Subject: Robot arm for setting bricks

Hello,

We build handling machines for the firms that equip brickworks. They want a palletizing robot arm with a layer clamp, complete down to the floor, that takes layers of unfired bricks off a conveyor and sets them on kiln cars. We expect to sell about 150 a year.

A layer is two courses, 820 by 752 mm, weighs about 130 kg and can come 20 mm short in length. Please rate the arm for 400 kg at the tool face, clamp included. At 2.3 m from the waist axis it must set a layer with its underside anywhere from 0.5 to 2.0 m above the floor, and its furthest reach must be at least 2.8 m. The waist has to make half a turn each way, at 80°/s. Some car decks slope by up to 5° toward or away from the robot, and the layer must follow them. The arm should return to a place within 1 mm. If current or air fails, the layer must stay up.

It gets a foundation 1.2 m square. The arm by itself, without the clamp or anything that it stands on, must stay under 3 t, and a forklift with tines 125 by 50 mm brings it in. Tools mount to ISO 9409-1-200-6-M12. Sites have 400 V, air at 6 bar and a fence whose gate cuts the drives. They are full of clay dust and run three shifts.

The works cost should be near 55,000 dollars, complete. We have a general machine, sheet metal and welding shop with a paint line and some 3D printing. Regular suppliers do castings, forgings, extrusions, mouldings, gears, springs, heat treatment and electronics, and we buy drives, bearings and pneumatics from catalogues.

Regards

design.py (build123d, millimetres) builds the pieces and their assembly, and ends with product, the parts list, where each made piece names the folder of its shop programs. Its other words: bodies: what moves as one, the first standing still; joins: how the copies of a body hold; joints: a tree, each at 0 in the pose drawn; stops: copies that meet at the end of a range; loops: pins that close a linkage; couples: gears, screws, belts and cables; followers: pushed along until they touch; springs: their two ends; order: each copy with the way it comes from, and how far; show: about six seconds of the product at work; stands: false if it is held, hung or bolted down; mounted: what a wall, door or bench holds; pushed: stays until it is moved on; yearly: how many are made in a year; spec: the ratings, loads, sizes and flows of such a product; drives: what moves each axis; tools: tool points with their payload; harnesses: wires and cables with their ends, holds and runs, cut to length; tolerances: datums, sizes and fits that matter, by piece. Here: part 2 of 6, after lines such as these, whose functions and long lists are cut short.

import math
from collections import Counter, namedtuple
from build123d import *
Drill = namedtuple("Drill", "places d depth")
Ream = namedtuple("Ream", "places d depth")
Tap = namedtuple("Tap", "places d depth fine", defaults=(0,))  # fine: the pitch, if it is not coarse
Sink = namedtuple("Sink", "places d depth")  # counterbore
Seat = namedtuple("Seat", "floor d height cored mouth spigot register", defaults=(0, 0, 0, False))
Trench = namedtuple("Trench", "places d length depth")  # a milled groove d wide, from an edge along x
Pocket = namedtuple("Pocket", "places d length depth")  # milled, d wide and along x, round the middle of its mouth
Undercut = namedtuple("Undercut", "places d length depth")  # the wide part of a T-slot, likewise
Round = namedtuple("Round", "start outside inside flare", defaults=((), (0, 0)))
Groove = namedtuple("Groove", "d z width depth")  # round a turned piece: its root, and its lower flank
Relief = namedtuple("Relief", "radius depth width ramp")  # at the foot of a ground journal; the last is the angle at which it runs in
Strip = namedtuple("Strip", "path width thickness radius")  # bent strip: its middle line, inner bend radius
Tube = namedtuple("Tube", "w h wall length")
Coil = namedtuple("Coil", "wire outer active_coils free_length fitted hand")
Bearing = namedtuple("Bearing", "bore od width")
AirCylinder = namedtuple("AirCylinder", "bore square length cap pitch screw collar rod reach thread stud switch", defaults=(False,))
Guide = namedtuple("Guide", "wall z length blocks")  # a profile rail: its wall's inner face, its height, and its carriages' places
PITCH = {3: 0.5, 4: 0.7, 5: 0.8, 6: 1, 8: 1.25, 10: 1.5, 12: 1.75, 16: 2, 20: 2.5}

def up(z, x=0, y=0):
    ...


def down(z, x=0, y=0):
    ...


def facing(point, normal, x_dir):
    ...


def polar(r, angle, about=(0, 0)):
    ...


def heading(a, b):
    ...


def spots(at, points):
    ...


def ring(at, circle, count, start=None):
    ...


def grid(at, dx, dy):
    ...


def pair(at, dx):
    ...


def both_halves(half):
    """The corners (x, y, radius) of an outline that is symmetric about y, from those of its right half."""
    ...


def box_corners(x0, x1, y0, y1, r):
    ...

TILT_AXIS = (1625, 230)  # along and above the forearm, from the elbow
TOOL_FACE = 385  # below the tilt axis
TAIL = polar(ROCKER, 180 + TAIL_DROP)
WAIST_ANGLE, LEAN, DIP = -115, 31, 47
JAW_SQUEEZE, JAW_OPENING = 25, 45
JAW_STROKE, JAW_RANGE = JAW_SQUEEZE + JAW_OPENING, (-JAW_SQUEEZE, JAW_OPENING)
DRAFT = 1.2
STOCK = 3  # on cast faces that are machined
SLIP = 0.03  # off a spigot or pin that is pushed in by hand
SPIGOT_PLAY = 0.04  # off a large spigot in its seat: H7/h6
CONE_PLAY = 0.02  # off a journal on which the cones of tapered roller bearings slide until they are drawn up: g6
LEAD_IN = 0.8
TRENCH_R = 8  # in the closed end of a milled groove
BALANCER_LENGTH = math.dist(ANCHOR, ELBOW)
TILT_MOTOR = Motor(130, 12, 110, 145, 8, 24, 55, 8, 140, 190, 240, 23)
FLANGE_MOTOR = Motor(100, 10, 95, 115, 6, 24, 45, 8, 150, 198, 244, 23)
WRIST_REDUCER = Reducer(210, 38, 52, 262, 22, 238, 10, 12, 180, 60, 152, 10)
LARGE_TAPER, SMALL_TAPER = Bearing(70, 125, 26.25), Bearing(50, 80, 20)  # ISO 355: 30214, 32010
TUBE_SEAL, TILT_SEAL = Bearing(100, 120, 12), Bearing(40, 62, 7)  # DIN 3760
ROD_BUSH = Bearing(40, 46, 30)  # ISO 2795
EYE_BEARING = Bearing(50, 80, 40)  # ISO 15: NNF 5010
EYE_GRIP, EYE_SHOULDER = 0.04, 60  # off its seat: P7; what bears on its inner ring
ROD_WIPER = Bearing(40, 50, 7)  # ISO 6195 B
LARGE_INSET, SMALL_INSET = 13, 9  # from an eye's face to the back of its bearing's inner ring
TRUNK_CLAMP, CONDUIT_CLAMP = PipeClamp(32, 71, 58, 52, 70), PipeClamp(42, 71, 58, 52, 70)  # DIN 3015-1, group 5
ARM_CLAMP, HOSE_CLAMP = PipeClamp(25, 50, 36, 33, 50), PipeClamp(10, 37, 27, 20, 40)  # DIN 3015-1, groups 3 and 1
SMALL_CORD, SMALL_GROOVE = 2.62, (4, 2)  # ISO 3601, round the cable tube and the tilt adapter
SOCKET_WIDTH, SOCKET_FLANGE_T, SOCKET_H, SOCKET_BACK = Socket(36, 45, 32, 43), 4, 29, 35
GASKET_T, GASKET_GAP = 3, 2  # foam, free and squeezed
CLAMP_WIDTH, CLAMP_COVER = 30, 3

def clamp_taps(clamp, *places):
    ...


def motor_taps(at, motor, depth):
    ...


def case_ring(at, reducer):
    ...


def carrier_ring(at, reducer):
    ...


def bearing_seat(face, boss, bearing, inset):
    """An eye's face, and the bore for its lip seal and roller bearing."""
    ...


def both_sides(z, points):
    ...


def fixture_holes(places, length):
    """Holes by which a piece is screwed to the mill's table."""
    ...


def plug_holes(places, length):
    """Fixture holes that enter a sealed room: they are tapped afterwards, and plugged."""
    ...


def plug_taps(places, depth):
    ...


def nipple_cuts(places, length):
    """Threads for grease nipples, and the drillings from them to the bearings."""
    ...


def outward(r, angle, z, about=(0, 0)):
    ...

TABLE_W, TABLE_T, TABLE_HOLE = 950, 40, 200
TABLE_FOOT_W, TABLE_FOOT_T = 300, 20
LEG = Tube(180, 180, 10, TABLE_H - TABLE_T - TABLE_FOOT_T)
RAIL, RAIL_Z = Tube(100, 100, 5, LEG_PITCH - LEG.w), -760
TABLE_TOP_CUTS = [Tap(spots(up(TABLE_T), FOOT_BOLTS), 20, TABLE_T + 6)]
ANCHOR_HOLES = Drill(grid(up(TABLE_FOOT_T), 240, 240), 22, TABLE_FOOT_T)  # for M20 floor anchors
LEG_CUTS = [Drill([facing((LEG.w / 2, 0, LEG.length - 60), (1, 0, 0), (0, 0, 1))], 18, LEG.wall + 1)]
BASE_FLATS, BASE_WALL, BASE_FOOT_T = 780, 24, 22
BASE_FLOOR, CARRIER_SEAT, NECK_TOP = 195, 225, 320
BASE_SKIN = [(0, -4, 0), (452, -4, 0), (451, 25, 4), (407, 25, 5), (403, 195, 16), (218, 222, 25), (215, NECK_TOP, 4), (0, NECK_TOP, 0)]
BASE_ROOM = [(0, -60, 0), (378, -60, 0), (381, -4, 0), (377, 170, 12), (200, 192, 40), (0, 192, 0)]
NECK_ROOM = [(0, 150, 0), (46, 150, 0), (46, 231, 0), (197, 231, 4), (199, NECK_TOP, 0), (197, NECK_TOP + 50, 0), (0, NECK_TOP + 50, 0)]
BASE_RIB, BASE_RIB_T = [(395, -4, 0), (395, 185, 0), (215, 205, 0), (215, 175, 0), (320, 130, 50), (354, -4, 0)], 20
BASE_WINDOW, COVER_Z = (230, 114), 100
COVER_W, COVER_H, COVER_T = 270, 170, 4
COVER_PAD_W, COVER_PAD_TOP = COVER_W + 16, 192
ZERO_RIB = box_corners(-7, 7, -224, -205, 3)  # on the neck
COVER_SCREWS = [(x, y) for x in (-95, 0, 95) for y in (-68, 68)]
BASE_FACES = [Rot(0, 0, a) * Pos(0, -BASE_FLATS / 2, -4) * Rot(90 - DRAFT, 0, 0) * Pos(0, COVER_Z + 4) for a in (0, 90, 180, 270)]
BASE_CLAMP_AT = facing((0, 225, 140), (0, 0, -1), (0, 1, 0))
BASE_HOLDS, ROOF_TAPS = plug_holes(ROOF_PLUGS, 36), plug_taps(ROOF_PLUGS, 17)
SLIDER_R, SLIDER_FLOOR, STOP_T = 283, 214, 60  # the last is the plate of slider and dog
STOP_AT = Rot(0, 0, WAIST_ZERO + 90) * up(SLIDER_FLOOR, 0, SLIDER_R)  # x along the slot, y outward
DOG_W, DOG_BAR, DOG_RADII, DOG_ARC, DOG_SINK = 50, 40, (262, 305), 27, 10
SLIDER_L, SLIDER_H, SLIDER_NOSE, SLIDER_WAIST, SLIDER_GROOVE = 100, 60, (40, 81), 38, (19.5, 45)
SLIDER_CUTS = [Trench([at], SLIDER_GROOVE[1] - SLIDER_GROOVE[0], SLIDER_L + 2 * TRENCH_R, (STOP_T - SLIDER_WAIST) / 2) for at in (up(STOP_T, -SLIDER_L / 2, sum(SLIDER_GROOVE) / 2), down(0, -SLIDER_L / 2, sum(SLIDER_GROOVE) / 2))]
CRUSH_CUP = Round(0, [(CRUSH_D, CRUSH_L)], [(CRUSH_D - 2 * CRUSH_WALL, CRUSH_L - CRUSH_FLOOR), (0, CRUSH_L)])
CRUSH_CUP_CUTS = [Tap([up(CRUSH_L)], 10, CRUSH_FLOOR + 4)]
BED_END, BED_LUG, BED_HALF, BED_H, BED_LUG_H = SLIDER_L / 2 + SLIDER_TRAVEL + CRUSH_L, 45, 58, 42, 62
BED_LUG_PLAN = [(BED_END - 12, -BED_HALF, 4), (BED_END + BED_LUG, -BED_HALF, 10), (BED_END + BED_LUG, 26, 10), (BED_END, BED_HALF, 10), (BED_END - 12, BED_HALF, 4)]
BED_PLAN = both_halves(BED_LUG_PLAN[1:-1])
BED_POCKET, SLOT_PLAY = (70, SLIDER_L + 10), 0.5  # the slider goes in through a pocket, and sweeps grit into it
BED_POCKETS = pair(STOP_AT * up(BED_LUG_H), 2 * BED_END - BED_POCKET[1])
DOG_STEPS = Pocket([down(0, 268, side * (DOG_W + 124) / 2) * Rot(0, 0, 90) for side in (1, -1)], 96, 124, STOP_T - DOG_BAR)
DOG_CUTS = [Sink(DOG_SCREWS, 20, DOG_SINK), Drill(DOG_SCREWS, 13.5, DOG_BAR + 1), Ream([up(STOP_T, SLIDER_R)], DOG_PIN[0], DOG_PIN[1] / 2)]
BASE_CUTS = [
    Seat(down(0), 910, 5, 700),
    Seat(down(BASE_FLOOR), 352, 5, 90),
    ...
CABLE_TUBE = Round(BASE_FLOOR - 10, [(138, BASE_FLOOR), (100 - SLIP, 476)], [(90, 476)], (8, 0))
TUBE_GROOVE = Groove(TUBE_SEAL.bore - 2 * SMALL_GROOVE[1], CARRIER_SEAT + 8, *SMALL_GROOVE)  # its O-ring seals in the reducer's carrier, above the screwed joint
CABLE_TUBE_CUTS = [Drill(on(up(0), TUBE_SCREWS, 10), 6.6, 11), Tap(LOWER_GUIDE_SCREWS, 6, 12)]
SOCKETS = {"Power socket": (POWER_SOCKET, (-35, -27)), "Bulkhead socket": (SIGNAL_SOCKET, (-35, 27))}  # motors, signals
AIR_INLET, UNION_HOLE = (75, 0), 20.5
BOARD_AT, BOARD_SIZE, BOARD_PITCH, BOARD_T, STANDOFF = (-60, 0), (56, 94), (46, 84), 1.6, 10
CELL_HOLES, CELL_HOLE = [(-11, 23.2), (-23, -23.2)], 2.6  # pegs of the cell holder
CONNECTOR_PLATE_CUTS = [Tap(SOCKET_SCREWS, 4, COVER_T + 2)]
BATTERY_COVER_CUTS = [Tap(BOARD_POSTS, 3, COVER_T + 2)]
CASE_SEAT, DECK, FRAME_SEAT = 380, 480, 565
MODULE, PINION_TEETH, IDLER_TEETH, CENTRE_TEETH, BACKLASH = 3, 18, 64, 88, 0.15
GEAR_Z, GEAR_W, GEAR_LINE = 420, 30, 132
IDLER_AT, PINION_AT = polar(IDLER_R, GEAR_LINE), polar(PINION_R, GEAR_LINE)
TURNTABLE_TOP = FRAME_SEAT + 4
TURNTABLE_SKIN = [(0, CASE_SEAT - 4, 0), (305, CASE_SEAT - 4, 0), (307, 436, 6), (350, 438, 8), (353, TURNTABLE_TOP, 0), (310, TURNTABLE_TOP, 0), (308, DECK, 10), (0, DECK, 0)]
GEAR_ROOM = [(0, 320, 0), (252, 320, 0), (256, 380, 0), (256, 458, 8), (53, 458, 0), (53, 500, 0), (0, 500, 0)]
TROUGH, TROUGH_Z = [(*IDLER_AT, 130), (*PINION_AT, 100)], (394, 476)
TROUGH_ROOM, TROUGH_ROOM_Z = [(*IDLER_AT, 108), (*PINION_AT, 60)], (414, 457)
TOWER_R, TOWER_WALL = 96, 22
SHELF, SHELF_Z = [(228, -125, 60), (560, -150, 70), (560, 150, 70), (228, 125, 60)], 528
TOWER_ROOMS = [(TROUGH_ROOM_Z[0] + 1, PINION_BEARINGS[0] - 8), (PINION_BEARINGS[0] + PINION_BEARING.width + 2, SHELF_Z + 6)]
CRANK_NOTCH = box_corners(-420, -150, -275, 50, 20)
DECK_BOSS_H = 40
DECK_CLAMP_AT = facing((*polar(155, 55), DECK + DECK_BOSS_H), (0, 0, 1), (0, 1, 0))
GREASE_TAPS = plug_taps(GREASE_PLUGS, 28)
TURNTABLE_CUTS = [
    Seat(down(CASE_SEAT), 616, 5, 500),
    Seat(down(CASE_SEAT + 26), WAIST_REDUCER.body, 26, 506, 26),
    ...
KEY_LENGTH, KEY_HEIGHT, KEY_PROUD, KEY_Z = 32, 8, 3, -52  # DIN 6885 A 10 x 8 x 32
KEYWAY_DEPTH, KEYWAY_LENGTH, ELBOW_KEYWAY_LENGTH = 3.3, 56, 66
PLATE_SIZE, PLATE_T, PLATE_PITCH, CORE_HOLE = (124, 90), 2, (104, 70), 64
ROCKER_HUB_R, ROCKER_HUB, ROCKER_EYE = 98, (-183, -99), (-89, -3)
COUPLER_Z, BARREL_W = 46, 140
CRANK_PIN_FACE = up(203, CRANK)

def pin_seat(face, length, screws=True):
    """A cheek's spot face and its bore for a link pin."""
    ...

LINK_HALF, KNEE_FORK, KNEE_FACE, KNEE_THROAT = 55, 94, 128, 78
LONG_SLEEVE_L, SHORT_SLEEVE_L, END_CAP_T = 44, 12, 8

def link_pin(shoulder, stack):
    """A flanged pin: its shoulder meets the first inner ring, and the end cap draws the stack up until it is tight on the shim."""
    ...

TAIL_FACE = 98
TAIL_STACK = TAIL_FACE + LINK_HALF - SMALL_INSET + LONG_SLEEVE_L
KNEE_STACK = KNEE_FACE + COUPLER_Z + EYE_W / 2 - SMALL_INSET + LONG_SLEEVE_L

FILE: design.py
CRANK_STACK = CRANK_PIN_FACE.position.Z - COUPLER_Z + BARREL_W / 2 - SMALL_INSET + SHORT_SLEEVE_L
TAIL_PIN = link_pin(TAIL_FACE - LINK_HALF + SMALL_INSET, TAIL_STACK)
KNEE_PIN = link_pin(KNEE_FACE + ROCKER_EYE[0] + SMALL_INSET, KNEE_STACK)
CRANK_PIN_SIZE = link_pin(CRANK_PIN_FACE.position.Z - COUPLER_Z - BARREL_W / 2 + SMALL_INSET, CRANK_STACK)
CRANK_PIN_RELIEF = Relief(1.2, 0.2, 2.5, 15)  # DIN 509 E; this pin is overhung, and is induction-hardened through its shoulder

# ------------------------------------------------------------------ balancers: z runs from the lower pin to the elbow, where it is 0
BALANCER_D, BALANCER_WALL, BALANCER_TOP, BALANCER_END = 190, 6, -130, -790
HEAD_W, HEAD_T, HEAD_FLANGE_T, HEAD_PITCH = 204, 20, 15, 164
HEAD_FLANGE_CUTS = [Tap(grid(up(HEAD_FLANGE_T), HEAD_PITCH, HEAD_PITCH), 12, HEAD_FLANGE_T + 4)]
HEAD_NIPPLE = up(HEAD_T, 45, -70)  # for the guide ring
HEAD_PLATE_CUTS = [Drill(grid(up(HEAD_T), HEAD_PITCH, HEAD_PITCH), 13.5, HEAD_T + 1), Drill([up(HEAD_T, -45, 60)], 10, HEAD_T + 1), *nipple_cuts([HEAD_NIPPLE], HEAD_T + 1)]  # screws, vent
EYE_RIM = 54
HEAD_EYE = (EYE_RIM, -BALANCER_TOP - HEAD_T, 140)  # radius, from its middle to its foot, width of the foot
ROD_EYE = (EYE_RIM, 56, 60)
EYE_NIPPLE = outward(EYE_RIM, 30, EYE_BEARING.width / 2)
EYE_CUTS = [Seat(up(-1), EYE_BEARING.od - EYE_GRIP, EYE_BEARING.width + 1, EYE_BEARING.od - 5, EYE_BEARING.width + 1), *nipple_cuts([EYE_NIPPLE], 16)]
SPRING_STEP = 10  # from the outer spring's seat to the inner one's
SPRING_SPIGOTS = (130, 94)  # they centre both ends of each spring
ROD_BUSH_Z = -3
BALANCER_FOOT = Round(ROD_BUSH_Z - ROD_WIPER.width, [(BALANCER_D, 0), (BALANCER_D - 2 * BALANCER_WALL - 0.5, 20), (SPRING_SPIGOTS[0], 20 + SPRING_STEP), (SPRING_SPIGOTS[1], 38)], [(ROD_WIPER.od, ROD_BUSH_Z), (ROD_BUSH.od, ROD_BUSH_Z + ROD_BUSH.width), (42, 38)])
BALANCER_ROD_D, BALANCER_ROD_L = ROD_BUSH.bore - 0.06, 636  # f7 once it is chromed
BALANCER_ROD_CUTS = [Tap([up(BALANCER_ROD_L)], 20, 45)]
PISTON = Round(-18, [(SPRING_SPIGOTS[1], -SPRING_STEP), (SPRING_SPIGOTS[0], 0), (176.6, 20)], [(ROD_BUSH.bore + 0.2, 0), (22, 20)])
GUIDE_RING = Bearing(174.8, 177.8, 9.7)
PISTON_GROOVE = Groove(GUIDE_RING.bore, 5, 10, 0.9)
PISTON_Z = ROD_EYE[1] + BALANCER_ROD_L - BALANCER_LENGTH
SPRING_Z = BALANCER_END + 20
# Together the springs pull 2.1 kN upright and 14.4 kN at full lean, where their wires see 560 MPa and they are 57 or more short of solid.
# They leave the shoulder's drive 6.9 kN m at most. Each is too stout to buckle, and they are wound in opposite hands
OUTER_SPRING = Coil(20, 172, 12.5, 630, PISTON_Z - SPRING_Z, "right")
INNER_SPRING = Coil(14, 124, 18, 625, OUTER_SPRING.fitted - 2 * SPRING_STEP, "left")
SPRING_GUIDE = Bearing(42, 90, 300)  # on the rod: it keeps the inner spring off the outer one
SPRING_GUIDE_CIRCLE = 68
SPRING_GUIDE_SCREWS = ring(down(BALANCER_FOOT.start), SPRING_GUIDE_CIRCLE, 2)
BALANCER_FOOT_CUTS, SPRING_GUIDE_CUTS = [Drill(SPRING_GUIDE_SCREWS, 6.6, 49)], [Tap(ring(down(0), SPRING_GUIDE_CIRCLE, 2), 6, 25)]
ANCHOR_PIN = Round(-23, [(40 - SLIP, 0), (EYE_BEARING.bore - CONE_PLAY, 44), (EYE_SHOULDER, 54)], [(17.5, 54)])  # its bearing floats, as the upper one locates the balancer
SADDLE_W, SADDLE_TOP, SADDLE_T = 64, 115, 20
SADDLE_FACE = facing((0, SADDLE_TOP, SADDLE_T / 2), (0, 1, 0), (1, 0, 0))
SADDLE_CUTS = [clamp_taps(ARM_CLAMP, SADDLE_FACE)]
SADDLES = [up(z) * Rot(0, 0, 150) for z in (-765, -430, -190)]

# ------------------------------------------------------------------ forearm
BEAM_HALF, BEAM_TOP, BEAM_WALL = 100, 325, 18
FOREARM_SIDE = [(1385, 175, 20), (1420, 305, 20), (-480, 285, 40), (*TAIL, 58), (-400, -85, -160), (-200, -35, -110), (0, 0, 80), (205, 15, -120)]
FOREARM_ROOM = [(1425, 174, 20), (1440, 307, 20), (-495, 307, 30), (-600, 120, 14), (-430, 95, 60), (-150, 95, 60), (0, 92, 60), (170, 153, 100)]
NOSE_ROWS = [(1250, 149, 329, -104, 104), (1300, 149, 329, -110, 104), (1410, 148, 331, -172, 104), (1440, 150, 331, -174, 104), (1465, 150, 331, -174, 104)]
CHIN, CHIN_ANGLE = (1428, 150), 59  # the nose is sloped back below, so that the wrist housing clears it while the buffer gives
NOSE_SIDE = [(1200, 100, 0), (*polar(-50, CHIN_ANGLE, CHIN), 0), (*polar(250, CHIN_ANGLE, CHIN), 0), (1200, 360, 0)]
NOSE_ROOM = [(1330, 180, 300, -95, 0), (1410, 180, 300, -146, 0), (1436, 185, 300, -148, 0)]
WRIST_CHEEK, WRIST_CHEEK_Z = [(*TILT_AXIS, 135), (1440, 240, 84)], (-178, -134)
HUB_R, HUB_FACE = 88, 130
TAIL_SLOT, TAIL_SLOT_HALF = [(-820, -220, 20), (-420, -220, 20), (-420, 72, 20), (-610, 98, 20), (-820, 98, 20)], 61
CABLE_SLOTS = [(90, 200), (400, 600), (880, 1080), (1290, 1400)]  # from and to, in the beam's top; the middle two lie under its cover
TOP_COVER_AT, TOP_COVER = facing((740, BEAM_TOP + 5, 0), (0, 1, 0), (1, 0, 0)), (1070, 170)
TOP_COVER_SCREWS = [(345 * (k - 1.5), y) for k in range(4) for y in (-74, 74)]
NOSE_TAPS = grid(facing((1432, 330, -46), (0, 1, 0), (1, 0, 0)), 36, 26)  # for the user's hose brackets
CABLE_SLOT_W = 76
DRAIN_AT = 760  # core hole in the beam's underside
VALVE_PAD_AT, VALVE_PAD, VALVE_PAD_PITCH = facing((-300, BEAM_TOP + 6, 0), (0, 1, 0), (1, 0, 0)), (340, 140), (300, 100)
SIDE_COVER_AT = up(BEAM_HALF, 190, 228)
ARM_BRACKET = Strip([(-15, 1.5), (22, 1.5), (22, 45), (75, 45)], 90, 3, 4)  # for the user's hoses
ARM_BRACKET_AT, ARM_BRACKET_SCREWS = up(BEAM_HALF, 285, 228), [(0, -28), (0, 28)]
ARM_BRACKET_CUTS = [Drill(spots(down(0), ARM_BRACKET_SCREWS), 6.6, ARM_BRACKET.thickness + 1)]
HUB_FACES = [down(-HUB_FACE), up(HUB_FACE)]
TAIL_PIN_FACE = up(TAIL_FACE, *TAIL)
TILT_CASE_Z = -78
CHEEK_SCREW_FACE = down(WRIST_CHEEK_Z[0] + STOCK, *TILT_AXIS)
ELBOW_CLAMP_AT = facing((-60, 275, -BEAM_HALF), (0, 0, -1), (*polar(1, -42), 0))
NOSE_CLAMP_AT = facing((1470, 262, WRIST_CHEEK_Z[0]), (0, 0, -1), (*polar(1, 70), 0))
HOOP_AT = facing((*polar(114, DIP - 8, TILT_AXIS), WRIST_CHEEK_Z[0]), (0, 0, -1), (*polar(1, DIP + 180), 0))
HOOP_SCREWS = [(0, -10), (0, 10)]
WRIST_PAD, WRIST_STOP_R, WRIST_STOPS = (40, 25), 157, {-1: 82, 1: -98}
WRIST_PADS_AT = [facing((*polar(WRIST_STOP_R, a, TILT_AXIS), -156), (*polar(side, a + 90), 0), (*polar(1, a), 0)) * up(-WRIST_PAD[1]) for side, a in WRIST_STOPS.items()]  # 2 degrees past each end of the tilt
HUB_NIPPLE = outward(HUB_R, -70, 0)
FOREARM_HOLDS = fixture_holes(both_sides(BEAM_HALF, [(-590, 20), (-300, 280), (-120, 125), (420, 190), (1180, 200), (1180, 280)]), 42)

FOREARM_CUTS = [
    *[s for f in HUB_FACES for s in bearing_seat(f, 2 * HUB_R, LARGE_TAPER, LARGE_INSET)],
    *pin_seat(TAIL_PIN_FACE, 39),
    *pin_seat(down(-TAIL_FACE, *TAIL), 39, False),
    Seat(up(TILT_CASE_Z - WRIST_REDUCER.face, *TILT_AXIS), WRIST_REDUCER.carrier, 5, 0, 4),
    Seat(CHEEK_SCREW_FACE, 180, 4),
    Drill(carrier_ring(CHEEK_SCREW_FACE, WRIST_REDUCER), 11, 42),
    Tap(grid(VALVE_PAD_AT, *VALVE_PAD_PITCH), 8, 16),
    Tap(grid(SIDE_COVER_AT, *PLATE_PITCH) + spots(ARM_BRACKET_AT, ARM_BRACKET_SCREWS), 6, 12),
    clamp_taps(ARM_CLAMP, ELBOW_CLAMP_AT),
    clamp_taps(ARM_CLAMP, NOSE_CLAMP_AT),
    Tap(spots(HOOP_AT, HOOP_SCREWS), 6, 14),
    Tap(WRIST_PADS_AT, 10, 24),
    Tap(spots(TOP_COVER_AT, TOP_COVER_SCREWS), 6, 12),
    Tap(NOSE_TAPS + [down(WRIST_CHEEK_Z[0], *polar(114, a, TILT_AXIS)) for a in (5, 75)], 8, 14),
    *nipple_cuts([HUB_NIPPLE], 32),
]
HOOP = Strip([(-14, 3), (20, 3), (20, 47), (150, 47), (171, 78), (150, 109), (100, 109), (83, 78)], 40, 6, 8)
VALVE_PLATE, VALVE_PLATE_T = box_corners(-400, 200, -170, 175, 12), 8  # along the forearm, to the left
VALVES_AT, VALVES_SIZE, VALVES_PITCH = up(VALVE_PLATE_T, -120, 115), (190, 110, 85), (210, 60)
JUNCTION_AT, JUNCTION_SIZE, JUNCTION_PITCH = up(VALVE_PLATE_T, -290, -100), (150, 120, 110), (170, 80)
REGULATOR_AT, REGULATOR_SIZE, REGULATOR_PITCH = up(VALVE_PLATE_T, 40, -110), (70, 70, 70), (90, 40)
MAST_AT, MAST_SCREWS = up(VALVE_PLATE_T, 150, 145), [(-25, 0), (25, 0)]
MAST = Strip([(-25, 4), (45, 4), (45, 270)], 80, 8, 10)
CONDUIT_DROOP = 20  # at which the hose pack leaves the mast, below the forearm's line
MAST_CLAMP_AT = facing((0, 41, 225), (0, -1, 0), (0, 0, 1)) * Rot(0, 0, -CONDUIT_DROOP)
VALVE_PLATE_CUTS = [Tap(grid(VALVES_AT, *VALVES_PITCH) + grid(JUNCTION_AT, *JUNCTION_PITCH) + grid(REGULATOR_AT, *REGULATOR_PITCH), 6, VALVE_PLATE_T + 3), Tap(spots(MAST_AT, MAST_SCREWS), 8, VALVE_PLATE_T + 3)]

# ------------------------------------------------------------------ wrist
BARREL_R, BARREL_Z = 150, (-128, 45)
WRIST_BOX, WRIST_BOX_HALF = [(-125, -285, 14), (182, -285, 14), (182, -122, 14), (138, -100, 20), (138, -20, 10), (-125, -20, 10)], 125
WRIST_ROOM = [(-107, -262, 12), (164, -262, 12), (164, -145, 12), (-107, -145, 12)]
BARREL_ROOM = [(0, -170, 0), (127, -170, 0), (130, TILT_CASE_Z - STOCK, 0), (102, TILT_CASE_Z - STOCK, 0), (102, -46, 0), (128, -40, 8), (128, 16, 8), (97, 20, 0), (95, 170, 0), (0, 170, 0)]
WRIST_RING_R, WRIST_RING_TOP, FLANGE_CASE_Y = 160, -272, -298
WRIST_RING_FLAT = 156  # the housing lies on it while it is bored
BARREL_PAD_AT, BARREL_PAD = facing((0, BARREL_R + 1, -10), (0, 1, 0), (1, 0, 0)), (76, 76)  # likewise, for the flange reducer's seat
FLANGE_CASE_AT = facing((0, FLANGE_CASE_Y, 0), (0, -1, 0), (1, 0, 0))
FLANGE_MOTOR_Y = -212
FLANGE_MOTOR_AT = up(WRIST_BOX_HALF - STOCK, 0, FLANGE_MOTOR_Y)
# A pin clocks the flange's reducer to 0.02 degrees, and a jaw coupling takes up what is left between its input and the motor
REDUCER_PIN, REDUCER_PIN_AT = (8, 28), Pos(WRIST_REDUCER.circle / 2, 0)
JAW_COUPLING, JAW_COUPLING_HUB, JAW_COUPLING_Z = Bearing(FLANGE_MOTOR.shaft, 55, 58), 18, -78  # the last from the motor's flange
WRIST_COVER_AT, WRIST_COVER, WRIST_COVER_PITCH = facing((187, -200, 0), (1, 0, 0), (0, 0, 1)), (214, 132), (190, 108)
WRIST_WINDOW = (160, 80)
AIR_OUTLET = (-30, 15)
WRIST_LUG = [(*polar(r, a), 5) for r, a in ((142, -55), (142, -72), (186, -72), (186, -55))]
HOUSING_CLAMP_AT = facing((-45, -205, -172), (0, 0, -1), (*polar(1, -15), 0))
HOSE_CLAMP_AT = facing((150, -152, -WRIST_BOX_HALF), (0, 0, -1), (*polar(1, -45), 0))
ADAPTER_SPIGOT, ADAPTER_SCREWS = 200, ring(up(BARREL_Z[1]), 226, 12)
WRIST_PLUGS = both_sides(WRIST_BOX_HALF, [(145, -240), (145, -198), (-92, -162), (-92, -246)])
WRIST_SIDE_HOLDS, WRIST_PLUG_TAPS = plug_holes(WRIST_PLUGS, 22), plug_taps(WRIST_PLUGS, 15)
WRIST_FOOT_HOLDS = fixture_holes(spots(FLANGE_CASE_AT * up(STOCK), [(50, 140), (-50, 140), (28, -144), (0, -147)]), 32)
WRIST_CUTS = [
    Seat(down(TILT_CASE_Z), WRIST_REDUCER.flange + 4, 52, 200),
    Seat(down(TILT_CASE_Z + 40), WRIST_REDUCER.body, 40, 200, 40),
    Tap(case_ring(down(TILT_CASE_Z), WRIST_REDUCER), 10, 21),
    Seat(up(BARREL_Z[1]), 252, 5, 188),
    Seat(up(BARREL_Z[1] - 10), ADAPTER_SPIGOT, 10, 188, 10),
    Tap(ADAPTER_SCREWS, 8, 16),
    Seat(FLANGE_MOTOR_AT, 142, 40, 80),
    Seat(FLANGE_MOTOR_AT * up(-17), FLANGE_MOTOR.pilot, 17, 80, 17),
    motor_taps(FLANGE_MOTOR_AT, FLANGE_MOTOR, 18),
    Seat(FLANGE_CASE_AT, WRIST_REDUCER.flange + 4, 5, 200),
    Seat(FLANGE_CASE_AT * up(-40), WRIST_REDUCER.body, 40, 200, 40),
    Tap(case_ring(FLANGE_CASE_AT, WRIST_REDUCER), 10, 21),
    Ream([FLANGE_CASE_AT * REDUCER_PIN_AT], REDUCER_PIN[0], REDUCER_PIN[1] / 2 + 1),
    Tap(grid(WRIST_COVER_AT, *WRIST_COVER_PITCH), 6, 12),
    clamp_taps(ARM_CLAMP, HOUSING_CLAMP_AT),
    clamp_taps(HOSE_CLAMP, HOSE_CLAMP_AT),
]
ADAPTER_H = 85
TILT_ADAPTER = Round(-9.5, [(ADAPTER_SPIGOT - SPIGOT_PLAY, 0), (248, 12), (204, ADAPTER_H)], [(150, 45), (50, 58), (TILT_SEAL.od, ADAPTER_H - 5), (TILT_MOTOR.pilot, ADAPTER_H)])
ADAPTER_GROOVE = Groove(ADAPTER_SPIGOT - 2 * SMALL_GROOVE[1], -6.5, *SMALL_GROOVE)
ADAPTER_PLUGS = [Rot(0, 0, a) * facing((TILT_ADAPTER.outside[-1][0] / 2, 0, 32), (1, 0, 0), (0, 0, 1)) for a in (90, -90)]  # fill and drain
TILT_ADAPTER_CUTS = [plug_taps(ADAPTER_PLUGS, 31), Drill(ring(up(12), 226, len(ADAPTER_SCREWS)), 9, 13), motor_taps(up(ADAPTER_H), TILT_MOTOR, 16)]
TOOL_CIRCLE, TOOL_PILOT, TOOL_SCREWS, TOOL_DOWEL = 200, 125, 6, 12  # ISO 9409-1-200-6-M12
FLANGE_WEB = TOOL_FACE + FLANGE_CASE_Y - WRIST_REDUCER.face
TOOL_FLANGE = Round(0, [(258, 51)], [(TOOL_PILOT, FLANGE_WEB), (WRIST_REDUCER.carrier, FLANGE_WEB + 4), (216, 51)])
TOOL_FLANGE_CUTS = [
    Sink(carrier_ring(down(0), WRIST_REDUCER), 18, 11),
    Drill(carrier_ring(down(11), WRIST_REDUCER), 11, 18),
    Tap(ring(down(0), TOOL_CIRCLE, TOOL_SCREWS), 12, 19),
    Ream([down(0, TOOL_CIRCLE / 2)], TOOL_DOWEL, 14),
    Tap([outward(TOOL_FLANGE.outside[0][0] / 2, -40, z) for z in (14, 38)], 6, 10),  # for the zeroing gauge
]

# ------------------------------------------------------------------ brick clamp: z is 0 at the tool face
SPACER_H, SPACER_SPIGOT = 70, 6
TOOL_SPACER = Round(-SPACER_H - SPACER_SPIGOT, [(TOOL_PILOT - SLIP, -SPACER_H), (228, 0), (TOOL_PILOT - SLIP, SPACER_SPIGOT)], [(100, SPACER_SPIGOT)])
TOOL_SPACER_CUTS = [Drill(ring(up(0), TOOL_CIRCLE, TOOL_SCREWS), 13.5, SPACER_H + 1), Ream([up(0, TOOL_CIRCLE / 2)], TOOL_DOWEL + 0.1, 12), Ream([down(-SPACER_H, TOOL_CIRCLE / 2)], TOOL_DOWEL, 14)]
TOP_PLATE, WALL_T, ALU_T = (500, 440), 15, 20
TOP_PLATE_Z = -SPACER_H - WALL_T
POST, POST_PITCH = Tube(60, 60, 5, 115), (410, 350)
DECK_SIZE, DECK_T = (570, 860), 12
DECK_Z = TOP_PLATE_Z - POST.length - DECK_T
DECK_WINDOWS = [box_corners(-80, 80, -285, 285, 20), box_corners(135, 255, -125, 125, 20), box_corners(-255, -135, -125, 125, 20), box_corners(-255, -135, -400, -325, 20), box_corners(-255, -135, 295, 400, 20), box_corners(135, 255, 295, 400, 20)]
CHECK_VALVE, CHECK_VALVES, CHECK_VALVE_PITCH = (66, 60, 75), [(-50, -188), (50, -188)], 40

# Four walls are screwed together under the deck, each with a profile rail in its outer face.
# Each jaw has two cheeks, which ride on two carriages each and reach down to just above the bricks
RAIL_W, RAIL_H, RAIL_WAIST, RAIL_PITCH, RAIL_HOLE = 20, 17.5, 14.6, 60, (6, 9.5, 8.5)  # ISO 12090-1, size 20
CARRIAGE_W, CARRIAGE_L, CARRIAGE_BLOCK, CARRIAGE_Z, CARRIAGE_PITCH = 44, 77.5, 50.5, (4.6, 30), (36, 32)  # ISO 12090-1, size 20
RAIL_SINK, CARRIAGE_SINK = 3, 5  # the flanks of their grooves take the jaws' tipping moment
CARRIAGE_PLAY = 0.16  # each carriage is set against its loaded flank before its screws are drawn up
JAW_GUIDE, SIDE_GUIDE = Guide(102, -290, 770, (70, 300)), Guide(170, -428, 570, (70, 200))
WALL_FOOT, CROSS_WALL_TOP, BAND_FOOT = -478, -378, -335
WALL_SCREWS, STEM_SCREWS = (-360, -245, 245, 360), (-392, -464)  # through the deck, and through the cross walls


def cheek_face(guide):
    """From the clamp's middle to the outer face of the cheeks on that guide."""
    return guide.wall + 2 * ALU_T + CARRIAGE_Z[1] - RAIL_SINK - CARRIAGE_SINK


def rail_screws(at, guide):
    count = (guide.length - 14) // RAIL_PITCH + 1
    return spots(at, [((k - (count - 1) / 2) * RAIL_PITCH, 0) for k in range(count)])


def rail_cuts(guide):
    groove = Trench([up(ALU_T, -guide.length / 2, guide.z)], RAIL_W + 2 * SLIP, guide.length + 2 * TRENCH_R, RAIL_SINK)
    return [groove, Tap(rail_screws(up(ALU_T - RAIL_SINK, 0, guide.z), guide), 5, ALU_T - RAIL_SINK + 2)]


def edge_taps(points, way):
    return Tap([facing((*p, ALU_T / 2), (*way, 0), (0, 0, 1)) for p in points], 10, 30)


def plate_holds(points):
    return fixture_holes(spots(up(ALU_T), points), ALU_T + 1)


LONG_WALL = both_halves([(SIDE_GUIDE.wall, WALL_FOOT, 2), (SIDE_GUIDE.wall, BAND_FOOT, 30), (JAW_GUIDE.length / 2, BAND_FOOT, 10), (JAW_GUIDE.length / 2, DECK_Z, 2)])
LONG_WALL_WINDOW = box_corners(-115, 115, -390, -325, 25)
LONG_WALL_HOLDS = plate_holds([(-330, -262), (330, -262), (-100, -455), (100, -455), (0, -245)])
LONG_WALL_CUTS = [*rail_cuts(JAW_GUIDE), edge_taps([(y, DECK_Z) for y in WALL_SCREWS], (0, 1)), *[edge_taps([(side * SIDE_GUIDE.wall, z) for z in STEM_SCREWS], (side, 0)) for side in (1, -1)]]
LONG_WALL_HOLES = [Drill([up(ALU_T, 0, SIDE_GUIDE.z)], 17, ALU_T + 1)]
CROSS_WALL = both_halves([(140, WALL_FOOT, 20), (205, SIDE_GUIDE.z - 20, 20), (SIDE_GUIDE.length / 2, SIDE_GUIDE.z - 20, 4), (SIDE_GUIDE.length / 2, SIDE_GUIDE.z + 20, 4), (205, SIDE_GUIDE.z + 20, 20), (140, CROSS_WALL_TOP, 20)])
CROSS_WALL_HOLDS = [Drill([up(ALU_T, side * (JAW_GUIDE.wall + ALU_T / 2), z) for side in (1, -1) for z in STEM_SCREWS], 11, ALU_T + 1)]
CROSS_WALL_CUTS = rail_cuts(SIDE_GUIDE)

CHEEK_HEEL = JAW_SQUEEZE + 10
JAW_FACE, CHEEK_FOOT = 435, -675  # from the middle to the plates' inner face
JAW_BEAM_Y = JAW_FACE - ALU_T
JAW_BEAM, JAW_BEAM_SCREWS = box_corners(-275, 275, -390, -256, 15), (-275, -325)
JAW_TIE, JAW_TIE_Z, JAW_TIE_SCREWS = (550, 60), CHEEK_FOOT + 30, (CHEEK_FOOT + 45, CHEEK_FOOT + 15)  # holds the plates in, close above their pads
SIDE_BEAM_X, SIDE_FACE, SIDE_JAW_T = 243, 388, 12
SIDE_BEAM, SIDE_BEAM_SCREWS, SIDE_JAW_SCREWS = box_corners(-300, 300, -497, -376, 4), (-392, -478), (-580, -657)
# A cheek: its guide, outline, the screws in its front edge, and its fixture holes.
Cheek = namedtuple("Cheek", "guide outline screws holds")
JAW_CHEEK = Cheek(
    JAW_GUIDE,
    [(CHEEK_HEEL, -325, 10), (277, -362, 40), (370, CHEEK_FOOT, 10), (JAW_BEAM_Y, CHEEK_FOOT, 2), (JAW_BEAM_Y, -256, 2), (CHEEK_HEEL, -256, 4)],
    [(JAW_BEAM_Y, z) for z in JAW_BEAM_SCREWS + JAW_TIE_SCREWS],
    [(165, -329), (355, -370), (375, -570)],
)
SIDE_CHEEK = Cheek(
    SIDE_GUIDE,
    [(CHEEK_HEEL, -465, 10), (335, CHEEK_FOOT, 20), (SIDE_FACE, CHEEK_FOOT, 2), (SIDE_FACE, -560, 2), (SIDE_BEAM_X, -515, 20), (SIDE_BEAM_X, -376, 2), (CHEEK_HEEL, -376, 10)],
    [(SIDE_BEAM_X, z) for z in SIDE_BEAM_SCREWS] + [(SIDE_FACE, z) for z in SIDE_JAW_SCREWS],
    [(85, -472), (210, -545), (320, -620)],
)


def cheek_cuts(cheek, side):
    guide = cheek.guide
    start = cheek.outline[0][0]
    groove = Trench([up(ALU_T, side * start, guide.z) * Rot(0, 0, 90 - 90 * side)], CARRIAGE_W + CARRIAGE_PLAY, guide.blocks[1] + 52 - start, CARRIAGE_SINK)
    holes = Drill([p for x in guide.blocks for p in grid(down(0, side * x, guide.z), *CARRIAGE_PITCH)], 5.5, ALU_T + 1)
    return [groove, holes, edge_taps([(side * x, z) for x, z in cheek.screws], (side, 0))]


def cheek_holds(cheek, side):
    return plate_holds([(side * x, z) for x, z in cheek.holds])


def cheek_screws(at, guide, heights):
    return spots(at, [(side * (cheek_face(guide) - ALU_T / 2), z) for side in (1, -1) for z in heights])


JAW_TOP, JAW_FOOT, JAW_SCREW_Z, JAW_SPLIT = -345, -872, -367, 96
MIDDLE_JAW = box_corners(1.5 - JAW_SPLIT, JAW_SPLIT - 1.5, JAW_FOOT, JAW_TOP, 2)
OUTER_JAW = [(JAW_SPLIT + 1.5, JAW_FOOT, 2), (318, JAW_FOOT, 2), (318, -552, 2), (205, -552, 10), (205, -492, 10), (275, -492, 2), (275, JAW_TOP, 2), (JAW_SPLIT + 1.5, JAW_TOP, 2)]
MIDDLE_JAW_SCREWS, OUTER_JAW_SCREWS = (-72, 0, 72), (120, 185, 250)
FLUTE_PITCH, FLUTE_W, FLUTE_DEPTH, FLUTE_L = 24, 10, 2, 140
MIDDLE_FLUTES = [FLUTE_PITCH * k for k in range(-3, 4)]
OUTER_FLUTES = [FLUTE_PITCH * k for k in range(5, 13)]
JAW_SCREWS = [*MIDDLE_JAW_SCREWS, *(side * x for side in (1, -1) for x in OUTER_JAW_SCREWS)]
# Cellular rubber, which the grip presses in by 6: a row of bricks 6 shorter than its neighbours keeps two thirds of its share
JAW_PAD, JAW_PADS = (180, 170, 25, 5), [(x, JAW_FOOT + 90) for x in (-208, 0, 208)]
SIDE_PAD, SIDE_PADS = (800, 30, 12, 5), [(0, -738), (0, -828)]  # one for each course
TIE_SINKS = {10: 11, 8: 2}  # under the heads of the screws to the cheeks, and to the plates


def jaw_plate_cuts(screws):
    return [Drill([up(ALU_T, x, JAW_SCREW_Z) for x in screws], 11, ALU_T + 1), Tap([down(0, x, JAW_TIE_Z) for x in screws], 8, 14)]


COUPLINGS, COUPLING_D, COUPLING_STUD, ROD_PITCH = {20: 89, 16: 79}, 45, 40, 1.5  # self-aligning rod couplers: their lengths by thread
JAW_CYLINDER = AirCylinder(80, 93, 128 + JAW_STROKE, 38, 72, 10, 45, 25, 46 + JAW_SQUEEZE, 20, 40, switch=True)  # ISO 15552
TWIN_CYLINDER = JAW_CYLINDER._replace(switch=False)
SIDE_CYLINDER = AirCylinder(63, 75, 121 + JAW_STROKE, 38, 56.5, 8, 45, 20, SIDE_BEAM_X - JAW_GUIDE.wall - COUPLINGS[16], 16, 32, switch=True)  # ISO 15552
JAW_CYLINDER_X, JAW_CYLINDER_Y = 225, JAW_BEAM_Y - COUPLINGS[20] - JAW_CYLINDER.reach
BRACKET_W, BRACKET_FOOT, CYLINDER_TIE = 100, -352, (40, 8)
BRACKET_CUTS = [Drill(grid(up(WALL_T, 0, JAW_GUIDE.z), JAW_CYLINDER.pitch, JAW_CYLINDER.pitch), 11, WALL_T + 1)]

TRACK_ARM, TRACK, TRACK_T, TRACK_END = Tube(50, 30, 3, 240), (250, 140), 8, JAW_FACE + 125
TRACK_Z = DECK_Z - TRACK_ARM.h - TRACK_T
ROLLER_D, ROLLER_W, ROLLER_HUB, ROLLER_AXLE = 100, 40, 44, 12
ROLLER_AT = (JAW_FACE + 60, TRACK_Z - ROLLER_D / 2 + 0.2)  # out from the middle, height: its fork is set in wide holes until the tread bears lightly
ROLLER_LUG, LUG_SCREWS = [(JAW_FACE, -340, 2), (JAW_FACE + 82, -320, 18), (JAW_FACE + 82, -280, 18), (JAW_FACE, -260, 2)], (-278, -322)
ROLLER_LUG_CUTS = [Drill([up(ALU_T, *ROLLER_AT)], ROLLER_AXLE + 0.5, ALU_T + 1), edge_taps([(JAW_FACE, z) for z in LUG_SCREWS], (-1, 0))._replace(depth=22)]
FORK_SCREWS = [down(0, side * (ROLLER_HUB + ALU_T) / 2, z) for side in (1, -1) for z in LUG_SCREWS]
# Two bright plates with slots, for the plant's feelers: one on the front jaw's beam, round its right rod's nut, and one on the front end of the right jaw's beam.
FEELER_T, ROD_PLATE_SCREWS = 4, [(JAW_CYLINDER_X + x, z) for x in (-36, 36) for z in (-272, -326)]
ROD_PLATE = [(JAW_CYLINDER_X + x, z, r) for x, z, r in both_halves([(54, -340, 6), (54, -225, 6), (24, -225, 4), (24, -316, 20)])]
FEELER_ARM = [(SIDE_BEAM_X, -386, 3), (SIDE_BEAM_X, -432, 3), (450, -432, 14), (450, -386, 14)]
FEELER_SLOTS, FEELER_SCREWS = [(380, -409), (424, -409)], [(SIDE_BEAM_X + ALU_T / 2, z) for z in (-397, -421)]
JAW_BEAM_CUTS = [
    Tap(spots(up(ALU_T), ROD_PLATE_SCREWS), 6, ALU_T + 3),
    Tap([up(ALU_T, x, JAW_SCREW_Z) for x in JAW_SCREWS], 10, ALU_T + 4),
    Drill(pair(up(ALU_T, 0, JAW_GUIDE.z), 2 * JAW_CYLINDER_X), 21, ALU_T + 1),
    Drill(cheek_screws(up(ALU_T), JAW_GUIDE, JAW_BEAM_SCREWS), 11, ALU_T + 1),
    Drill(FORK_SCREWS, 13.5, ALU_T + 1),
]
TIE_SCREWS = {10: cheek_screws(up(ALU_T), JAW_GUIDE, JAW_TIE_SCREWS), 8: [down(0, x, JAW_TIE_Z) for x in JAW_SCREWS]}
JAW_TIE_CUTS = [cut for d, places in TIE_SCREWS.items() for cut in (Drill(places, d + 1, ALU_T + 1), Sink(places, d + 8, TIE_SINKS[d]))]
SIDE_BEAM_CUTS = [edge_taps([(SIDE_BEAM[0][0], z) for _, z in FEELER_SCREWS], (-1, 0))._replace(d=6, depth=15), Drill(grid(up(ALU_T, 0, SIDE_GUIDE.z), SIDE_CYLINDER.pitch, SIDE_CYLINDER.pitch), 9, ALU_T + 1), Drill(cheek_screws(up(ALU_T), SIDE_GUIDE, SIDE_BEAM_SCREWS), 11, ALU_T + 1)]
SIDE_JAW_W, SIDE_JAW_Z = 900, (-876, -512)
SIDE_LEDGE = Strip([(246, -507), (SIDE_FACE - 2, -507), (SIDE_FACE - 2, -546)], SIDE_JAW_W, 4, 5)
LEDGE_SCREWS = [(140 * k, -530) for k in range(-3, 4)]
SIDE_LEDGE_CUTS = [Tap(spots(Location(Plane.YZ.offset(SIDE_FACE)), LEDGE_SCREWS), 6, SIDE_LEDGE.thickness + 2)]
SIDE_JAW_CUTS = [Drill(spots(up(SIDE_JAW_T), LEDGE_SCREWS), 6.6, SIDE_JAW_T + 1), Drill(cheek_screws(up(SIDE_JAW_T), SIDE_GUIDE, SIDE_JAW_SCREWS), 11, SIDE_JAW_T + 1)]
HOSE_POST, HOSE_POST_AT = (100, 115), (190, -385)
HOSE_POST_CLAMP_AT = up(WALL_T, 0, 95)
HOSE_POST_CUTS = [Tap(pair(HOSE_POST_CLAMP_AT, CONDUIT_CLAMP.pitch), 6, WALL_T + 3)]
SENSOR_BOX_AT, SENSOR_BOX, SENSOR_BOX_PITCH = up(DECK_T, -202, -283), (120, 64, 30), (134, 44)
DECK_SCREWS = [up(DECK_T, side * (JAW_GUIDE.wall + ALU_T / 2), y) for side in (1, -1) for y in WALL_SCREWS]
DECK_CUTS = [Tap(grid(SENSOR_BOX_AT, *SENSOR_BOX_PITCH), 6, DECK_T + 2), Drill(DECK_SCREWS, 11, DECK_T + 1)]


# ------------------------------------------------------------------ sketches and features that many pieces share
def rounded(corners):
    """A face through corners (x, y, radius)."""
    with BuildSketch() as sketch:
        Polygon(*[c[:2] for c in corners], align=None)
        for x, y, r in corners:
            if r:
                fillet(sketch.vertices().sort_by_distance((x, y, 0))[0], r)
    face = sketch.face()
    return face if face.normal_at().Z > 0 else -face


def wrapped(circles):
    """A face whose edge runs anticlockwise from circle to circle (x, y, radius) like a belt; a negative radius is a hollow."""
    runs = []
    for (*a, ra), (*b, rb) in zip(circles, circles[1:] + circles[:1]):
        normal = heading(a, b) - math.degrees(math.acos((ra - rb) / math.dist(a, b)))
        runs.append((Vector(polar(ra, normal, a)), Vector(polar(rb, normal, b))))
    with BuildSketch() as sketch:
        with BuildLine():
            for (start, end), (after, _) in zip(runs, runs[1:] + runs[:1]):
                Line(start, end)
                TangentArc(end, after, tangent=end - start)
        make_face()
    return sketch.face()


def disc(r, at=(0, 0)):
    return Face(Wire.make_circle(r, Plane((*at, 0))))


def prism(face, z0, z1, at=Location()):
    return Solid.extrude(face, (0, 0, z1 - z0)).moved(at * up(z0))


def slab(face, z0, z1, edge=0, parting=0):
    """A cast body from z0 to z1: the face's outline holds at the parting, with draft away from it and rounded far edges."""
    widest = min(max(parting, z0), z1)
    with BuildPart() as body:
        for z in {z0, z1} - {widest}:
            half = prism(face, widest, z)
            walls = [f for f in half.faces() if abs(f.normal_at().Z) < 0.5]
            half = half.draft(walls, Plane((0, 0, widest), z_dir=(0, 0, z - widest)), DRAFT)
            add(half.fillet(edge, half.edges().group_by(Axis.Z)[-1 if z > widest else 0]) if edge else half)
    return body.part


def spun(corners, at=(0, 0)):
    """A body of revolution about z through corners (r, z, radius)."""
    return Solid.revolve(Plane.XZ * rounded(corners), 360, Axis.Z).moved(Pos(*at))


def flowing(rows, edge, steps=16):
    """A cast limb along x through rows (x, y0, y1, z0, z1): rounded sections with draft, on curves that never overshoot the rows."""
    rates = [[(v - u) / (b[0] - a[0]) for u, v in zip(a, b)] for a, b in zip(rows, rows[1:])]
    slopes = [rates[0], *([2 * p * q / (p + q) if p * q > 0 else 0 for p, q in zip(a, b)] for a, b in zip(rates, rates[1:])), rates[-1]]
    sections = []
    for i in range(steps + 1):
        x = rows[0][0] + (rows[-1][0] - rows[0][0]) * i / steps
        k = max(j for j in range(len(rows) - 1) if rows[j][0] <= x)
        h = rows[k + 1][0] - rows[k][0]
        t = (x - rows[k][0]) / h
        _, y0, y1, z0, z1 = [(1 + 2 * t) * (1 - t) ** 2 * a + t * (1 - t) ** 2 * h * p + t * t * (3 - 2 * t) * b + t * t * (t - 1) * h * q for a, b, p, q in zip(rows[k], rows[k + 1], slopes[k], slopes[k + 1])]
        mid = 0 if z0 < 0 < z1 else (z0 + z1) / 2
        low, high = (math.tan(math.radians(DRAFT)) * abs(z - mid) for z in (z0, z1))
        corners = [(y1, mid, 0), (y1 - high, z1, edge), (y0 + high, z1, edge), (y0, mid, 0), (y0 + low, z0, edge), (y1 - low, z0, edge)]
        sections.append(Plane.YZ.offset(x) * rounded(corners).outer_wire())
    return Solid.make_loft(sections)


def pad(at, size, depth, r=10):
    """A flat seat at a place, reaching depth back into the casting."""
    return prism(rounded(box_corners(-size[0] / 2, size[0] / 2, -size[1] / 2, size[1] / 2, r)), -depth, 0, at)


def lathed(points):
    return Solid.revolve(Face(Wire.make_polygon([(r, 0, z) for r, z in points])), 360, Axis.Z)


def pilot(hole):
    """Diameter and depth of the drill that starts a hole."""
    if isinstance(hole, Tap):
        pitch = hole.fine or PITCH[hole.d]
        return round(hole.d - pitch, 2), hole.depth + 2 * pitch
    return (hole.d - (0.25 if hole.d > 13 else 0.15), hole.depth + 1) if isinstance(hole, Ream) else (hole.d, hole.depth)


def cutters(features):
    """What machining takes away for a list of seats, grooves and holes."""
    tools = []
    for f in features:
        r = f.d / 2
        if isinstance(f, Seat):
            wall = [(r, f.mouth - LEAD_IN), (r + LEAD_IN + 0.2, f.mouth + 0.2)] if f.mouth else [(r, f.height)]
            tools.append(lathed([(f.spigot / 2, 0), (r, 0), *wall, (f.spigot / 2, wall[-1][1])]).moved(f.floor))
            continue
        if isinstance(f, Trench):
            tools += [prism(rounded(box_corners(-2 * TRENCH_R, f.length, -r, r, TRENCH_R)), -f.depth, 1, p) for p in f.places]
            continue
        if isinstance(f, (Pocket, Undercut)):
            tools += [prism(oblong(f.length, f.d, TRENCH_R), -f.depth, int(isinstance(f, Pocket)), p) for p in f.places]
            continue
        d, depth = pilot(f)
        step = [(d / 2, -f.depth), (d / 2, -depth)] if d < f.d else []
        point = 0 if isinstance(f, Sink) else 0.3 * d
        tool = lathed([(0, 1), (r, 1), (r, -f.depth), *step, (0, -depth - point)])
        tools += [tool.moved(p) for p in f.places]
    return tools


def contour(start, steps, inside=False):
    """The (r, z) corners of a turned outline, with a lead-in on each edge that stands out."""
    points, way, z0 = [], -1 if inside else 1, start
    for k, (d, z1) in enumerate(steps):
        near = [steps[j][0] if 0 <= j < len(steps) else None for j in (k - 1, k + 1)]
        first, last = (d > 0 and (n is None or way * (d - n) > 3 * LEAD_IN) for n in near)
        points += [(d / 2 - way * LEAD_IN, z0), (d / 2, z0 + LEAD_IN)] if first else [(d / 2, z0)]
        points += [(d / 2, z1 - LEAD_IN), (d / 2 - way * LEAD_IN, z1)] if last else [(d / 2, z1)]
        z0 = z1
    return points

def turned(size, cuts=(), groove=None):
    inside = contour(size.start, size.inside or [(0, size.outside[-1][1])], True)
    with BuildPart() as piece:
        with BuildSketch(Plane.XZ):
            Polygon(*contour(size.start, size.outside), *inside[::-1], align=None)
            if groove:
                with Locations((groove.d / 2, groove.z)):
                    Rectangle(groove.depth + 1, groove.width, align=Align.MIN, mode=Mode.SUBTRACT)
            for radius, (r, z), way in zip(size.flare, (inside[0], inside[-1]), (1, -1)):
                if radius:
                    with BuildSketch(mode=Mode.SUBTRACT), Locations((r - LEAD_IN, z)):
                        Rectangle(2 * radius, 2 * radius)
                        with Locations((radius, way * radius)):
                            Circle(radius, mode=Mode.SUBTRACT)
        revolve(axis=Axis.Z)
        if cuts:
            add(cutters(cuts), mode=Mode.SUBTRACT)
    return piece.part


def plate(face, thickness, windows=(), cuts=()):
    with BuildPart() as piece:
        with BuildSketch():
            add(face)
            for window in windows:
                add(window, mode=Mode.SUBTRACT)
        extrude(amount=thickness)
        if cuts:
            add(cutters(cuts), mode=Mode.SUBTRACT)
    return piece.part


def oblong(w, h, r, at=(0, 0)):
    return rounded(box_corners(at[0] - w / 2, at[0] + w / 2, at[1] - h / 2, at[1] + h / 2, r))


def socket_cutout(size, at=(0, 0)):
    return oblong(size.cutout, SOCKET_WIDTH.cutout, 3, at)


def box_tube(size, cuts=()):
    with BuildPart() as tube:
        with BuildSketch():
            RectangleRounded(size.w, size.h, 2 * size.wall)
            RectangleRounded(size.w - 2 * size.wall, size.h - 2 * size.wall, size.wall, mode=Mode.SUBTRACT)
        extrude(amount=size.length)
        if cuts:
            add(cutters(cuts), mode=Mode.SUBTRACT)
    return tube.part


def bent(strip, plane, cuts=()):
    with BuildPart() as piece:
        with BuildSketch(plane):
            with BuildLine():
                FilletPolyline(*strip.path, radius=strip.radius + strip.thickness / 2)
            trace(line_width=strip.thickness)
        extrude(amount=strip.width / 2, both=True)
        if cuts:
            add(cutters(cuts), mode=Mode.SUBTRACT)
    return piece.part


def machined(skin, rooms, cuts):
    """A casting: its skin, less its cored rooms, less its seats and holes."""
    with BuildPart() as piece:
        add(skin)
        for room in rooms:
            add(room, mode=Mode.SUBTRACT)
        add(cutters([c for c in cuts if isinstance(c, Seat)]), mode=Mode.SUBTRACT)
        add(cutters([c for c in cuts if not isinstance(c, Seat)]), mode=Mode.SUBTRACT)
    return piece.part


def tooth_gaps(teeth, z0, z1):
    """The gaps of an involute spur gear, 20 degrees, with a tooth on +x."""
    pitch_r, angle = MODULE * teeth / 2, math.radians(20)
    base_r, root_r, tip_r = pitch_r * math.cos(angle), pitch_r - 1.25 * MODULE, pitch_r + 1.1 * MODULE

    def flank(r):
        roll = math.acos(min(base_r / r, 1))
        half = (math.pi * MODULE / 2 + BACKLASH) / (2 * pitch_r) + math.tan(roll) - roll - math.tan(angle) + angle
        return r * math.cos(half), r * math.sin(half)

    low = max(base_r, root_r)
    with BuildSketch() as gap:
        with BuildLine():
            Spline(*[flank(low + (tip_r - low) * (k / 5) ** 1.5) for k in range(6)])
            Polyline(flank(tip_r), (tip_r + 1, flank(tip_r)[1]), (tip_r + 1, 0))
            Polyline((flank(root_r)[0], 0), flank(root_r), *[flank(low)] * (low > root_r))
            mirror(about=Plane.XZ)
        make_face()
    return [prism(gap.face(), z0, z1, Rot(0, 0, (k + 0.5) * 360 / teeth)) for k in range(teeth)]


def keyway(motor, z0, z1):
    """A DIN 6885 keyway on +x in a bore for that motor's shaft."""
    return Solid.make_box(motor.shaft / 2 + KEYWAY_DEPTH, motor.key, z1 - z0, Plane((0, -motor.key / 2, z0)))


def key_shape(motor, length, z):
    with BuildPart() as key:
        with BuildSketch(Plane.YZ.offset(motor.shaft / 2 + KEY_PROUD)):
            with Locations((0, z)):
                SlotOverall(length, motor.key, rotation=90)
        extrude(amount=-KEY_HEIGHT)
    return key.part


# ------------------------------------------------------------------ table
def make_table_top():
    return plate(oblong(TABLE_W, TABLE_W, 15), TABLE_T, [disc(TABLE_HOLE / 2)], TABLE_TOP_CUTS)


def make_table_leg():
    return box_tube(LEG, LEG_CUTS)


def make_table_rail():
    return box_tube(RAIL)


def make_table_foot():
    return plate(oblong(TABLE_FOOT_W, TABLE_FOOT_W, 15), TABLE_FOOT_T, [disc(15)], [ANCHOR_HOLES])


# ------------------------------------------------------------------ base
def base_skin():
    with BuildPart() as skin:
        add(spun(BASE_SKIN))
        for angle in (0, 90):
            add(slab(Rot(0, 0, angle) * oblong(COVER_PAD_W, BASE_FLATS + 40, 6), -4, COVER_PAD_TOP, 3, -4))
        add(slab(rounded(ZERO_RIB), BASE_FLOOR, NECK_TOP - 6, 2))
        add(STOP_AT * slab(rounded(BED_PLAN), -30, BED_H, 3, -30))
        lug = slab(rounded(BED_LUG_PLAN), -30, BED_LUG_H, 2, -30)
        add([STOP_AT * lug, STOP_AT * lug.mirror(Plane.YZ)])
        for at, size in [(STOP_AT * up(BED_LUG_H), (SLIDER_WAIST + 2 * SLOT_PLAY, BED_END + 20)), *((at, BED_POCKET) for at in BED_POCKETS)]:
            add(at * slab(oblong(size[1] - 2 * STOCK, size[0] - 2 * STOCK, 8), STOCK - BED_LUG_H, 1, 3, 1), mode=Mode.SUBTRACT)
        add(slab(oblong(BASE_FLATS, BASE_FLATS, 20), -4, NECK_TOP + 10, parting=-4), mode=Mode.INTERSECT)
    return skin.part


def base_rooms():
    with BuildPart() as room:
        add(spun(BASE_ROOM))
        add(slab(oblong(BASE_FLATS - 2 * BASE_WALL, BASE_FLATS - 2 * BASE_WALL, 20), -70, 200, parting=-4), mode=Mode.INTERSECT)
        for angle in range(45, 360, 90):
            add(prism(rounded(BASE_RIB), -BASE_RIB_T / 2, BASE_RIB_T / 2, Rot(0, 0, angle) * Rot(90, 0, 0)), mode=Mode.SUBTRACT)
        add(pad(BASE_CLAMP_AT, (TRUNK_CLAMP.length + 6, 36), 60), mode=Mode.SUBTRACT)
        for face in BASE_FACES:
            add(pad(face * up(20), BASE_WINDOW, 70, 12))
        add(spun(NECK_ROOM))
    return [room.part]


def make_base():
    return machined(base_skin(), base_rooms(), [*BASE_HOLDS, *BASE_CUTS, ROOF_TAPS])


def slider_outline(sole=0):
    nose, top = SLIDER_NOSE[0] / 2, SLIDER_NOSE[1]
    return rounded(both_halves([(SLIDER_L / 2, sole, 2 if sole else 0), (SLIDER_L / 2, SLIDER_H, 2), (nose, SLIDER_H, 4), (nose, top, 2)]))


def make_stop_slider():
    return plate(slider_outline(), STOP_T, cuts=SLIDER_CUTS)


def make_crush_cup():
    return turned(CRUSH_CUP, CRUSH_CUP_CUTS)


def dog_outline():
    with BuildSketch() as arc:
        Circle(DOG_RADII[1])
        Circle(DOG_RADII[0], mode=Mode.SUBTRACT)
        Polygon((0, 0), polar(400, 180 - DOG_ARC), polar(400, 180 + DOG_ARC), align=None, mode=Mode.INTERSECT)
        fillet(arc.vertices(), 4)
    return arc.face().rotate(Axis.Z, 180)


def make_waist_dog():
    return plate(dog_outline(), STOP_T, cuts=[DOG_STEPS, *DOG_CUTS])


def make_base_gasket():
    return plate(oblong(COVER_W, COVER_H, 6), GASKET_T, [oblong(*BASE_WINDOW, 12), *[disc(3.5, p) for p in COVER_SCREWS]])


def make_base_cover():
    with BuildPart() as cover:
        with BuildSketch():
            RectangleRounded(COVER_W, COVER_H, 6)
            with Locations(*COVER_SCREWS):
                Circle(3.5, mode=Mode.SUBTRACT)
        extrude(amount=COVER_T)
    return cover.part


def make_connector_plate():
    with BuildPart() as cover:
        add(make_base_cover())
        with BuildSketch():
            add([socket_cutout(*socket) for socket in SOCKETS.values()])
            with Locations(AIR_INLET):
                Circle(UNION_HOLE / 2)
        extrude(amount=COVER_T, mode=Mode.SUBTRACT)
        add(cutters(CONNECTOR_PLATE_CUTS), mode=Mode.SUBTRACT)
    return cover.part


def make_battery_cover():
    with BuildPart() as cover:
        add(make_base_cover())
        add(cutters(BATTERY_COVER_CUTS), mode=Mode.SUBTRACT)
    return cover.part


def make_battery_board():
    with BuildPart() as board:
        with BuildSketch():
            Rectangle(*BOARD_SIZE)
            with GridLocations(*BOARD_PITCH, 2, 2):
                Circle(1.6, mode=Mode.SUBTRACT)
            with Locations(*CELL_HOLES):
                Circle(CELL_HOLE / 2, mode=Mode.SUBTRACT)
        extrude(amount=BOARD_T)
    return board.part


def make_cable_tube():
    return turned(CABLE_TUBE, CABLE_TUBE_CUTS, TUBE_GROOVE)


# ------------------------------------------------------------------ waist
def turntable_skin():
    with BuildPart() as skin:
        add(spun(TURNTABLE_SKIN))
        add(prism(rounded(CRANK_NOTCH), DECK, TURNTABLE_TOP + 1), mode=Mode.SUBTRACT)
        add(slab(wrapped(TROUGH), *TROUGH_Z, 10, TURNTABLE_TOP))
        add(slab(disc(TOWER_R, PINION_AT), TROUGH_Z[1] - 10, SHELF_Z + 10, parting=TURNTABLE_TOP))
        add(slab(Rot(0, 0, GEAR_LINE) * rounded(SHELF), SHELF_Z, TURNTABLE_TOP, 14, TURNTABLE_TOP))
        add(prism(disc(44, IDLER_AT), DECK, TURNTABLE_TOP + 1), mode=Mode.SUBTRACT)  # way in for the idler's pin
        add(DECK_CLAMP_AT * slab(oblong(TRUNK_CLAMP.length + 8, CLAMP_WIDTH + 6, 6), -DECK_BOSS_H - 2, 0, 1.5, -DECK_BOSS_H - 2))
    return skin.part


def turntable_rooms():
    with BuildPart() as room:
        add(spun(GEAR_ROOM))
        add(slab(wrapped(TROUGH_ROOM), *TROUGH_ROOM_Z, 4, GEAR_Z + GEAR_W / 2))
        for z0, z1 in TOWER_ROOMS:
            add(slab(disc(TOWER_R - TOWER_WALL - 4, PINION_AT), z0, z1, 8, (z0 + z1) / 2))
        add(slab(disc(41, PINION_AT), TROUGH_ROOM_Z[1], TURNTABLE_TOP + 40, parting=TURNTABLE_TOP))
    return [room.part]


def make_turntable():
    return machined(turntable_skin(), turntable_rooms(), [*TURNTABLE_CUTS, GREASE_TAPS])
